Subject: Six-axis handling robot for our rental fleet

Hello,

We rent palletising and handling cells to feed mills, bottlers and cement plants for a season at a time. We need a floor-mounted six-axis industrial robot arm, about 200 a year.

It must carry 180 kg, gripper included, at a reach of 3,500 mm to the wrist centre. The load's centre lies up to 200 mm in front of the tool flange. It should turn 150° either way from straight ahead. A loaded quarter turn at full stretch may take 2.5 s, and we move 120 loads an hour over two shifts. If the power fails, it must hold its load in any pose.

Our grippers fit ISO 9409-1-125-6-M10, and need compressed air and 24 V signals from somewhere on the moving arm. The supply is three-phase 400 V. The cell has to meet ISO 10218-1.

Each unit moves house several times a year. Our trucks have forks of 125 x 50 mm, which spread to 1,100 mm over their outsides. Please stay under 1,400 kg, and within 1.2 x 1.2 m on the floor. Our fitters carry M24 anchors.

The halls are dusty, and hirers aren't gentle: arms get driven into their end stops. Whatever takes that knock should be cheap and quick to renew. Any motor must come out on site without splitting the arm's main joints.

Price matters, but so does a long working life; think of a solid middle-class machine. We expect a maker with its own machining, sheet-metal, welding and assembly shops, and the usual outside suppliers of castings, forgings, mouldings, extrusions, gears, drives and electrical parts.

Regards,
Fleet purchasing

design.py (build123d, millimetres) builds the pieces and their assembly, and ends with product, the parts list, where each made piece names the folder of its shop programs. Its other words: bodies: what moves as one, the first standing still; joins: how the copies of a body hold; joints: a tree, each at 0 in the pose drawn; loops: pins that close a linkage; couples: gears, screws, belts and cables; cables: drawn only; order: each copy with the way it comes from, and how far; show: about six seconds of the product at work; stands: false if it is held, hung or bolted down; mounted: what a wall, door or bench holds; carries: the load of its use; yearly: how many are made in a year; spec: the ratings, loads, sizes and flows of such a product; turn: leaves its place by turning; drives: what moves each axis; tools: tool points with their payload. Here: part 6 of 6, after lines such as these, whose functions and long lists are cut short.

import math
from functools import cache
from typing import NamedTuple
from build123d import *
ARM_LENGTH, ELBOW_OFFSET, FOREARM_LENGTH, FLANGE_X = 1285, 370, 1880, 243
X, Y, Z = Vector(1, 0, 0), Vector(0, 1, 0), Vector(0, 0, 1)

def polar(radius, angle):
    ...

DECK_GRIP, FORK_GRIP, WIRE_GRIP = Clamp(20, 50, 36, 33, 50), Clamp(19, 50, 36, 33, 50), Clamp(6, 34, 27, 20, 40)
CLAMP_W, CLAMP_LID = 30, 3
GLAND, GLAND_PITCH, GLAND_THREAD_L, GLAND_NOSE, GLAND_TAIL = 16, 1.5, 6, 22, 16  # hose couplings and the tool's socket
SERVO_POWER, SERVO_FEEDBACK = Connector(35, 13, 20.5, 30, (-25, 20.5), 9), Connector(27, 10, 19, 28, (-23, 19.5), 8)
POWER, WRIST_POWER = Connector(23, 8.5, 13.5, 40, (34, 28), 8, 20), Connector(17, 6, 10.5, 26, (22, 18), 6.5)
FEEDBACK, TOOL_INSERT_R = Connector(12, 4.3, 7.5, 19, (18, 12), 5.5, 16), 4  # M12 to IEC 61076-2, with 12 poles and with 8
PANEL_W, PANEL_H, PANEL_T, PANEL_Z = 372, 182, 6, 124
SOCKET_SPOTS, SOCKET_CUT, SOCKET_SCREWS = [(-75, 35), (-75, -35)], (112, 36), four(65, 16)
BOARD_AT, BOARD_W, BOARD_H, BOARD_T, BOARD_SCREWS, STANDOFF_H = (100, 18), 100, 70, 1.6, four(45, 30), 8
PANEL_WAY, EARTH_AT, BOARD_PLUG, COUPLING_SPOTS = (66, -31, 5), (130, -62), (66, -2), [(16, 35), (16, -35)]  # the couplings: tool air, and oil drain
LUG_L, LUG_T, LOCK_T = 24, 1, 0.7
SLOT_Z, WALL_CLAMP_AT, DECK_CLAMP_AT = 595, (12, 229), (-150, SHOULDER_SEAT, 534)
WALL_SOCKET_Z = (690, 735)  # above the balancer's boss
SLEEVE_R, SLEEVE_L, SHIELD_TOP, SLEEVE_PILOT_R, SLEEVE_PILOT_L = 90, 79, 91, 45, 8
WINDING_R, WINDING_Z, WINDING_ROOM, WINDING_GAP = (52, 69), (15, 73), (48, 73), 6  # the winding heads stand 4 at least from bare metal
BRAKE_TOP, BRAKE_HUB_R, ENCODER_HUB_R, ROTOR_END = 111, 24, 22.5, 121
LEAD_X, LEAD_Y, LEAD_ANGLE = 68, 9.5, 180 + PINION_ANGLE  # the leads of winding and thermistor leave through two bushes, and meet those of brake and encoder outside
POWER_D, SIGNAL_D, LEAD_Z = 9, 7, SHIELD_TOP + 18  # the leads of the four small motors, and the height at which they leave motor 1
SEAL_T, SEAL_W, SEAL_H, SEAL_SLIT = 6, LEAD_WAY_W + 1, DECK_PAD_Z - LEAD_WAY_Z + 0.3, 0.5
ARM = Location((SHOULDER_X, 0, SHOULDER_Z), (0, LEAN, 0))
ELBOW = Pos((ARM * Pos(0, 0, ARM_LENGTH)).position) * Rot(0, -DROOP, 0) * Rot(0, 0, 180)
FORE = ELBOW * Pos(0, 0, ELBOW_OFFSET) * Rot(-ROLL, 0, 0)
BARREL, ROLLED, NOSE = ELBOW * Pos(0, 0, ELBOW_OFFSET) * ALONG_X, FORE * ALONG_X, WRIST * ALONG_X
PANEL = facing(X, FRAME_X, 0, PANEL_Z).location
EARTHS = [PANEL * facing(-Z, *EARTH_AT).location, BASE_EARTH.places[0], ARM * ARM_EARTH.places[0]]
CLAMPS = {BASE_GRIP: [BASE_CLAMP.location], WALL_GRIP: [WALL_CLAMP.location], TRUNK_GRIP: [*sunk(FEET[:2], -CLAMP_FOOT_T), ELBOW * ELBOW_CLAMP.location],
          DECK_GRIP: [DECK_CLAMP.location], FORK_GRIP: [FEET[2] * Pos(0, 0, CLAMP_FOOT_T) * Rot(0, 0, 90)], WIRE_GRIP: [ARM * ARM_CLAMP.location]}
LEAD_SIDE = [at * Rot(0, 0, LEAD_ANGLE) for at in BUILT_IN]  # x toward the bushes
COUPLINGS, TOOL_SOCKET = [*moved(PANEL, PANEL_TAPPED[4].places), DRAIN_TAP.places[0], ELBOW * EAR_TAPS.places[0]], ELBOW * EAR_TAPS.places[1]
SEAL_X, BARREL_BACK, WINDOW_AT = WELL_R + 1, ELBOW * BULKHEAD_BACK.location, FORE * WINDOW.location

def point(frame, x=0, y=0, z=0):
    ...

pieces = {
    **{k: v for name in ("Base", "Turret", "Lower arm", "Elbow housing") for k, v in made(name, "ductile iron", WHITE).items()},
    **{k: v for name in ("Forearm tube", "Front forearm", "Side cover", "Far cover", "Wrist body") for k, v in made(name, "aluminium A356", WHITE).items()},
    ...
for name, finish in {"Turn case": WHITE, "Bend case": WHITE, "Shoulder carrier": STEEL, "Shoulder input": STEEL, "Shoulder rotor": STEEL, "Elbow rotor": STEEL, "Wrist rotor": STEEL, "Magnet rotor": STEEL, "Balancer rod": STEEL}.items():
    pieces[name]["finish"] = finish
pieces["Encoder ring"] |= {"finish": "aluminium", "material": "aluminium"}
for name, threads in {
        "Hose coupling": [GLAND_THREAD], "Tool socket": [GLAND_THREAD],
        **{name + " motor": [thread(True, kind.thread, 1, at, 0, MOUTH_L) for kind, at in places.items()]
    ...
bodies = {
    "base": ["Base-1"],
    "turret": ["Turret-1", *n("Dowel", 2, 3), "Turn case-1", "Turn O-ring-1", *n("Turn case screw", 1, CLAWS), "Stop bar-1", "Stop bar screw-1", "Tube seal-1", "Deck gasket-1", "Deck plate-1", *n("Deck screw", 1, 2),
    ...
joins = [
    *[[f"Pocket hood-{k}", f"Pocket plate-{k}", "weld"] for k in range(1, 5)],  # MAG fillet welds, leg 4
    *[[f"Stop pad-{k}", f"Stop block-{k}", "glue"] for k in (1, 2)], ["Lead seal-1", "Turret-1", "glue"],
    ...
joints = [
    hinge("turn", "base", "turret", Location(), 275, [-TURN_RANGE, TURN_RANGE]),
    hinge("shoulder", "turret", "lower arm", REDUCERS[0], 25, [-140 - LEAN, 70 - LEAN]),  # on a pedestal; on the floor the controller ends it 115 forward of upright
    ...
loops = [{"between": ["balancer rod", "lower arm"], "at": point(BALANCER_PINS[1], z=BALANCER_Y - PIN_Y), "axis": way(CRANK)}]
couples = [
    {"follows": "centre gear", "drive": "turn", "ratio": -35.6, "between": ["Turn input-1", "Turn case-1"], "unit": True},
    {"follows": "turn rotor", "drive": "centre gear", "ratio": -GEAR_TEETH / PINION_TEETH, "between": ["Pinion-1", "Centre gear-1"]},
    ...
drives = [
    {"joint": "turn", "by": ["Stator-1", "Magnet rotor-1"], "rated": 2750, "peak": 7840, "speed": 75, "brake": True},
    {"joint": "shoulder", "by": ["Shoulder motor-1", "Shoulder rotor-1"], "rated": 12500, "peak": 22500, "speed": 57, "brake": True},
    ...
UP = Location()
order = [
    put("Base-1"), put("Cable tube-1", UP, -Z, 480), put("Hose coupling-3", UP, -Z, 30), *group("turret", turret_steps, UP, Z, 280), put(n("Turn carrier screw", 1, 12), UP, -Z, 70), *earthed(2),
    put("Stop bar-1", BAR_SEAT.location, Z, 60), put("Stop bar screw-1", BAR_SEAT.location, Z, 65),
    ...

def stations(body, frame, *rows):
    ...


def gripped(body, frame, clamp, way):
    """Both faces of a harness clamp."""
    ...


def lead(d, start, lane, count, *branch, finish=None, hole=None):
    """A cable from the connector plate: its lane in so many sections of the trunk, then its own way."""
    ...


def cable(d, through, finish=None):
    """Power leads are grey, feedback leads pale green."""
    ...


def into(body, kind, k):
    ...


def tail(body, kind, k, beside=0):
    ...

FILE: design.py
def flying_leads(body, at, *onward):
    """Of a built-in motor: winding and brake go on to its power socket, thermistor and encoder to its feedback socket."""
    bushed = [[((LEAD_X, y, z), Z) for z in (WINDING_Z[1] - 3, SHIELD_TOP)] for y in (LEAD_Y, -LEAD_Y)]
    starts = [(5.5, bushed[0]), (2.5, [((57.5, 24.5, BRAKE_TOP - 6), (1, 0.4, 0))]), (2, bushed[1]), (3, [((36, -15, BRAKE_TOP + 6), (1, -0.4, 0))])]
    return [cable(d, stations(body, at, *rows) + rest) for (d, rows), rest in zip(starts, onward)]


def to_seal(y, *rows):
    """The leads of motor 1 leave its well two by two, in a sleeve."""
    return stations("turret", LEAD_SIDE[0], *rows, ((SEAL_X, y, LEAD_Z), X))


def round_brake(kind, side, radius, z, beside):
    """The leads of motor 4 are long enough to lay its cover aside."""
    places = ((40, z), (90, z), (143, z)) if beside else ((27, z + 8), (90, z), (138, z - 4))
    rows = [((*polar(radius, side * angle), height), (*polar(1, side * (angle + 90)), 0)) for angle, height in places]
    return stations("elbow housing", LEAD_SIDE[1], *rows) + tail("elbow housing", kind, 1, beside)


PIN_Z, TAIL_Z = PANEL_T - 18, -GLAND_THREAD_L - GLAND_TAIL
POWER_PINS, SIGNAL_PINS = ([(x + 13 * (k - 3.5), z, PIN_Z) for k in range(8)] for x, z in SOCKET_SPOTS)
EARTH_PINS = [(SOCKET_SPOTS[0][0] + x, SOCKET_SPOTS[0][1] + y, PIN_Z) for x, y in ((49, 11), (49, -11), (-49, 11))]
LUG_MOUTH, EARTH_D, EARTH_GREEN, SERVO_D = (-LUG_L, 0, LOCK_T + 3.3), 6.3, "green rubber", 14
SEALED = {side: stations("turret", LEAD_SIDE[0], *(((x, side * LEAD_Y, LEAD_Z), X) for x in (SEAL_X, SEAL_X + SEAL_T))) for side in (1, -1)}
DECK_LANES = {d: [((DECK_CLAMP_AT[0] + side * CLAMP_W / 2, DECK_CLAMP_AT[1] + DECK_GRIP.height / 2, DECK_CLAMP_AT[2] + up), -X) for side in (1, -1)] for d, up in ((SERVO_D, -SIGNAL_D / 2), (SIGNAL_D, SERVO_D / 2))}
# Supply, from the cabinet through the two base connectors: six drives on a 560 V DC link from 3 x 400 V, 30 kVA, behind a 50 A breaker; 24 V 6 A for the brakes; 5 V 1.5 A for the encoders; 24 V 2 A for the tool.
# Its stop button and gate switch cut all drives and brake outputs in two channels.
# Connector 1, 40 A a pin, one lead from each drive to its motor and brake: axes 1 and 4, 6 A (18 peak), 4 x 1 + 2 x 0.5 mm2; axis 2, 21 A (38), 4 x 4 + 2 x 1; axis 3, 16 A (31), the same;
#   axes 5 and 6, 3.5 A (10), 4 x 0.75 + 2 x 0.5; earth, 10 mm2. The motors' plugs bear these peaks: 30 A on axes 1 and 4, 46 A on 2 and 3, 14 A on 5 and 6.
# Connector 2: a shielded cable of four pairs from each drive's feedback input to its encoder and thermistor; 3.6 V from the battery board keeps the turn counts; eight cores for the tool's 24 V and signals.
# The tool's air (6 bar) and signals end on the elbow, where the user's own hoses begin. A hose leads the oil drain of axis 1 to the connector plate.
# Connector plate, base and lower arm have earth wires of their own; turret, elbow housing and forearm are earthed by the earth cores of the motors screwed to them.
cables = [
    lead(POWER_D, POWER_PINS[0], (-17.6, -4.3), 2, stations("turret", UP, ((45, 286, 632), (0.8, 0, 0.6)), ((92, 260, 675), (0.65, -0.55, 0.55))), into("turret", POWER, 0)),
    lead(SIGNAL_D, SIGNAL_PINS[0], (-15.3, -12.1), 2, stations("turret", UP, ((38, 282, 645), (0.45, 0, 0.9)), ((92, 245, 718), (0.75, -0.45, 0.5))), into("turret", FEEDBACK, 0)),
    cable(POWER_D, SEALED[1] + stations("turret", UP, ((18, -32, 514), (0.7, 0.6, 0.45)), ((70, 40, 545), (0.6, 0.8, 0.2)), ((150, 105, 625), (0.4, 0.2, 0.9)), ((175, 165, WALL_SOCKET_Z[0]), Y)) + tail("turret", POWER, 0)),
    cable(SIGNAL_D, SEALED[-1] + stations("turret", UP, ((33, -34, 514), (0.65, 0.6, 0.5)), ((85, 35, 565), (0.6, 0.7, 0.45)), ((145, 95, 675), (0.35, 0.3, 0.9)), ((175, 165, WALL_SOCKET_Z[1]), Y)) + tail("turret", FEEDBACK, 0)),
    lead(SERVO_D, POWER_PINS[3], (-5.6, -15), 1, stations("turret", UP, ((-88, 10, 530.5), (-1, 0.1, 0)), *DECK_LANES[SERVO_D], ((-235, 7, 521), -X), ((-320, 7, 517), (-1, 0, -0.12)), ((-388, 7, 505), (-1, 0, -0.15)),
                                                          ((-431, -12, 504), (-0.7, -0.7, 0.12)), ((-445, -64, 524), (0.1, -1, 0.55)), ((-398, -175, 612), (0.25, -1, 0.6)), ((-385, -270, 650), (0.4, -1, 0.3))), into("turret", SERVO_POWER, 0)),
    lead(SIGNAL_D, SIGNAL_PINS[1], (4.2, -17.3), 1, stations("turret", UP, ((-23, 12, 500), (-0.5, 0.2, 1)), ((-84, 18, 541), -X), *DECK_LANES[SIGNAL_D], ((-235, 6, 533), -X),
                                                             ((-320, 5, 529), (-1, 0, -0.12)), ((-394, 5, 516), (-1, 0, -0.15)), ((-447, -58, 535), (0.1, -1, 0.55)), ((-406, -175, 622), (0.25, -1, 0.6)),
                                                             ((-372, -350, 696), (0.2, -1, 0.3))), into("turret", SERVO_FEEDBACK, 0)),
    lead(SERVO_D, POWER_PINS[5], (5.5, -7.3), 4, stations("elbow housing", ELBOW, ((45, 20, 325), (0.3, 0.8, -0.6)), ((88, 108, 246), (0.3, 0.8, -0.7)), ((104, 170, 160), (0.1, 0.45, -1)), ((104, 250, -40), (0, 0.25, -1))),
         into("elbow housing", SERVO_POWER, 1)),
    lead(SIGNAL_D, SIGNAL_PINS[2], (-10.8, -0.7), 4, stations("elbow housing", ELBOW, ((58, 20, 333), (0.3, 0.8, -0.6)), ((102, 112, 248), (0.3, 0.8, -0.7)), ((112, 182, 160), (0, 0.6, -1)), ((100, 315, -10), (-0.2, 0.5, -1))),
         into("elbow housing", SERVO_FEEDBACK, 1)),
    *[lead(d, pin, lane, 4, into("elbow housing", kind, 1)) for d, pin, lane, kind in ((POWER_D, POWER_PINS[2], (-9.3, 6.8), POWER), (SIGNAL_D, SIGNAL_PINS[3], (12.4, 0.1), FEEDBACK))],
    *[lead(d, pin, lane, 5, stations("forearm", FORE, ((1543, -34, 34 * up), (0.3, 1, up)), ((1588, 35, 76 * up), X), ((1632, -8, 82 * up), -Y), ((1612, -46, 76 * up), (-0.8, -0.5, -0.4 * up))), into("forearm", *end), hole=k)
      for k, d, pin, lane, end, up in ((0, POWER_D, POWER_PINS[6], (-1.5, 3), (WRIST_POWER, 0), -1), (1, SIGNAL_D, SIGNAL_PINS[4], (-2.7, 10.6), (FEEDBACK, 2), 1))],
    *[lead(d, pin, lane, 5, stations("forearm", FORE, ((1560, -61, 42 * up), (1, 0.4, 0.8 * up)), ((1590, -25, 55 * up), (0.6, 1, 0.1 * up)), ((1646, 40, 74 * up), (1, 0.8, -0.1 * up))), into("forearm", *end), hole=k)
      for k, d, pin, lane, end, up in ((2, POWER_D, POWER_PINS[7], (5, 10.4), (WRIST_POWER, 1), 1), (3, SIGNAL_D, SIGNAL_PINS[5], (6.1, 2.8), (FEEDBACK, 3), -1))],
    *flying_leads("turret", LEAD_SIDE[0], to_seal(LEAD_Y - 1.3, ((LEAD_X + 18, LEAD_Y - 1.3, LEAD_Z), X)), to_seal(LEAD_Y + 2.8), to_seal(1.6 - LEAD_Y), to_seal(-1.1 - LEAD_Y)),
    *flying_leads("elbow housing", LEAD_SIDE[1], round_brake(POWER, 1, 72, 104, 0), round_brake(POWER, 1, 81, 104, 4), round_brake(FEEDBACK, -1, 72, 104, 0), round_brake(FEEDBACK, -1, 80, 110, 3)),
    *[lead(d, pin, lane, 4, stations("elbow housing", ELBOW, ((x, -78, 342), -Z), ((x, -118, 306), -Y), ((x + 22, -176, 322), (0.7, -0.5, 0.6))), stations("elbow housing", at, ((0, 0, TAIL_Z), Z)), finish=finish)
      for d, pin, lane, x, at, finish in ((8, (*COUPLING_SPOTS[0], PANEL_T + TAIL_Z), (-4.7, -4.5), 36, COUPLINGS[3], "blue rubber"), (6, SIGNAL_PINS[6], (11.3, 6.2), 50, TOOL_SOCKET, "light grey rubber"))],
    cable(8, stations("base", COUPLINGS[2], ((0, 0, GLAND_NOSE), Z)) + stations("base", UP, ((50, 66, 96), X), ((230, 62, 89), X)) + stations("base", COUPLINGS[1], ((0, 0, TAIL_Z), Z)), "black rubber"),
    cable(3, stations("base", PANEL, ((*BOARD_PLUG, PANEL_T + STANDOFF_H + 8), Z), ((PANEL_WAY[0], -16, 35), -Y), ((*PANEL_WAY[:2], 20), -Z), ((*PANEL_WAY[:2], -5), -Z), ((10, -52, -48), -X), (SIGNAL_PINS[7], Z)), "red rubber"),
    cable(EARTH_D, stations("base", EARTHS[0], (LUG_MOUTH, -X)) + stations("base", PANEL, ((52, -30, -36), (-0.6, 0.7, -0.4)), ((8, 18, -66), (-0.7, 0.7, 0)), (EARTH_PINS[0], Z)), EARTH_GREEN),
    cable(EARTH_D, stations("base", PANEL, (EARTH_PINS[1], -Z)) + stations("base", UP, ((270, 110, 150), (-1, 0.5, 0))) + stations("base", EARTHS[1], (LUG_MOUTH, X)), EARTH_GREEN),
    lead(EARTH_D, EARTH_PINS[2], (-10.9, -7), 3, stations("lower arm", ARM, ((14, 215, 56), (0, -1, 0.7)), ((4, 166, 76), -Y)), gripped("lower arm", CLAMPS[WIRE_GRIP][0], WIRE_GRIP, 1),
         stations("lower arm", EARTHS[2], (LUG_MOUTH, X)), finish=EARTH_GREEN),
]

product = {
    "name": "Six-axis handling robot, 180 kg, 3,500 mm",
    "yearly": 200,
    "pieces": pieces, "bodies": bodies, "joins": joins, "joints": joints, "loops": loops, "couples": couples, "drives": drives, "order": order, "cables": cables,
    "tools": [{"on": "Tool flange-1", "at": point(NOSE, z=FLANGE_X), "payload_kg": 180}],
    "carries": [{"on": ["Tool flange-1"], "newtons": 1770}],
    "show": [
        {"move": {"turn": -35, "shoulder": -40, "elbow": 15, "roll": 17, "bend": 20}, "seconds": 1.1},
        {"move": {"shoulder": 5, "elbow": 35, "bend": 65, "twist": 90}, "seconds": 1},
        {"move": {"turn": 140, "roll": -60, "twist": -180}, "seconds": 2.4},
        {"move": {"shoulder": -45, "elbow": 25, "roll": 17, "bend": 30}, "seconds": 1},
        {"move": {"turn": 0, "shoulder": 0, "elbow": 0, "roll": 0, "bend": 0, "twist": 0}, "seconds": 1.9}],
    "stands": False, "mounted": ["Base-1"],
    "spec": {"grams": 1200000,
             "volts": 400, "mates": [["Tool flange-1", "PCD 125"]]},
}
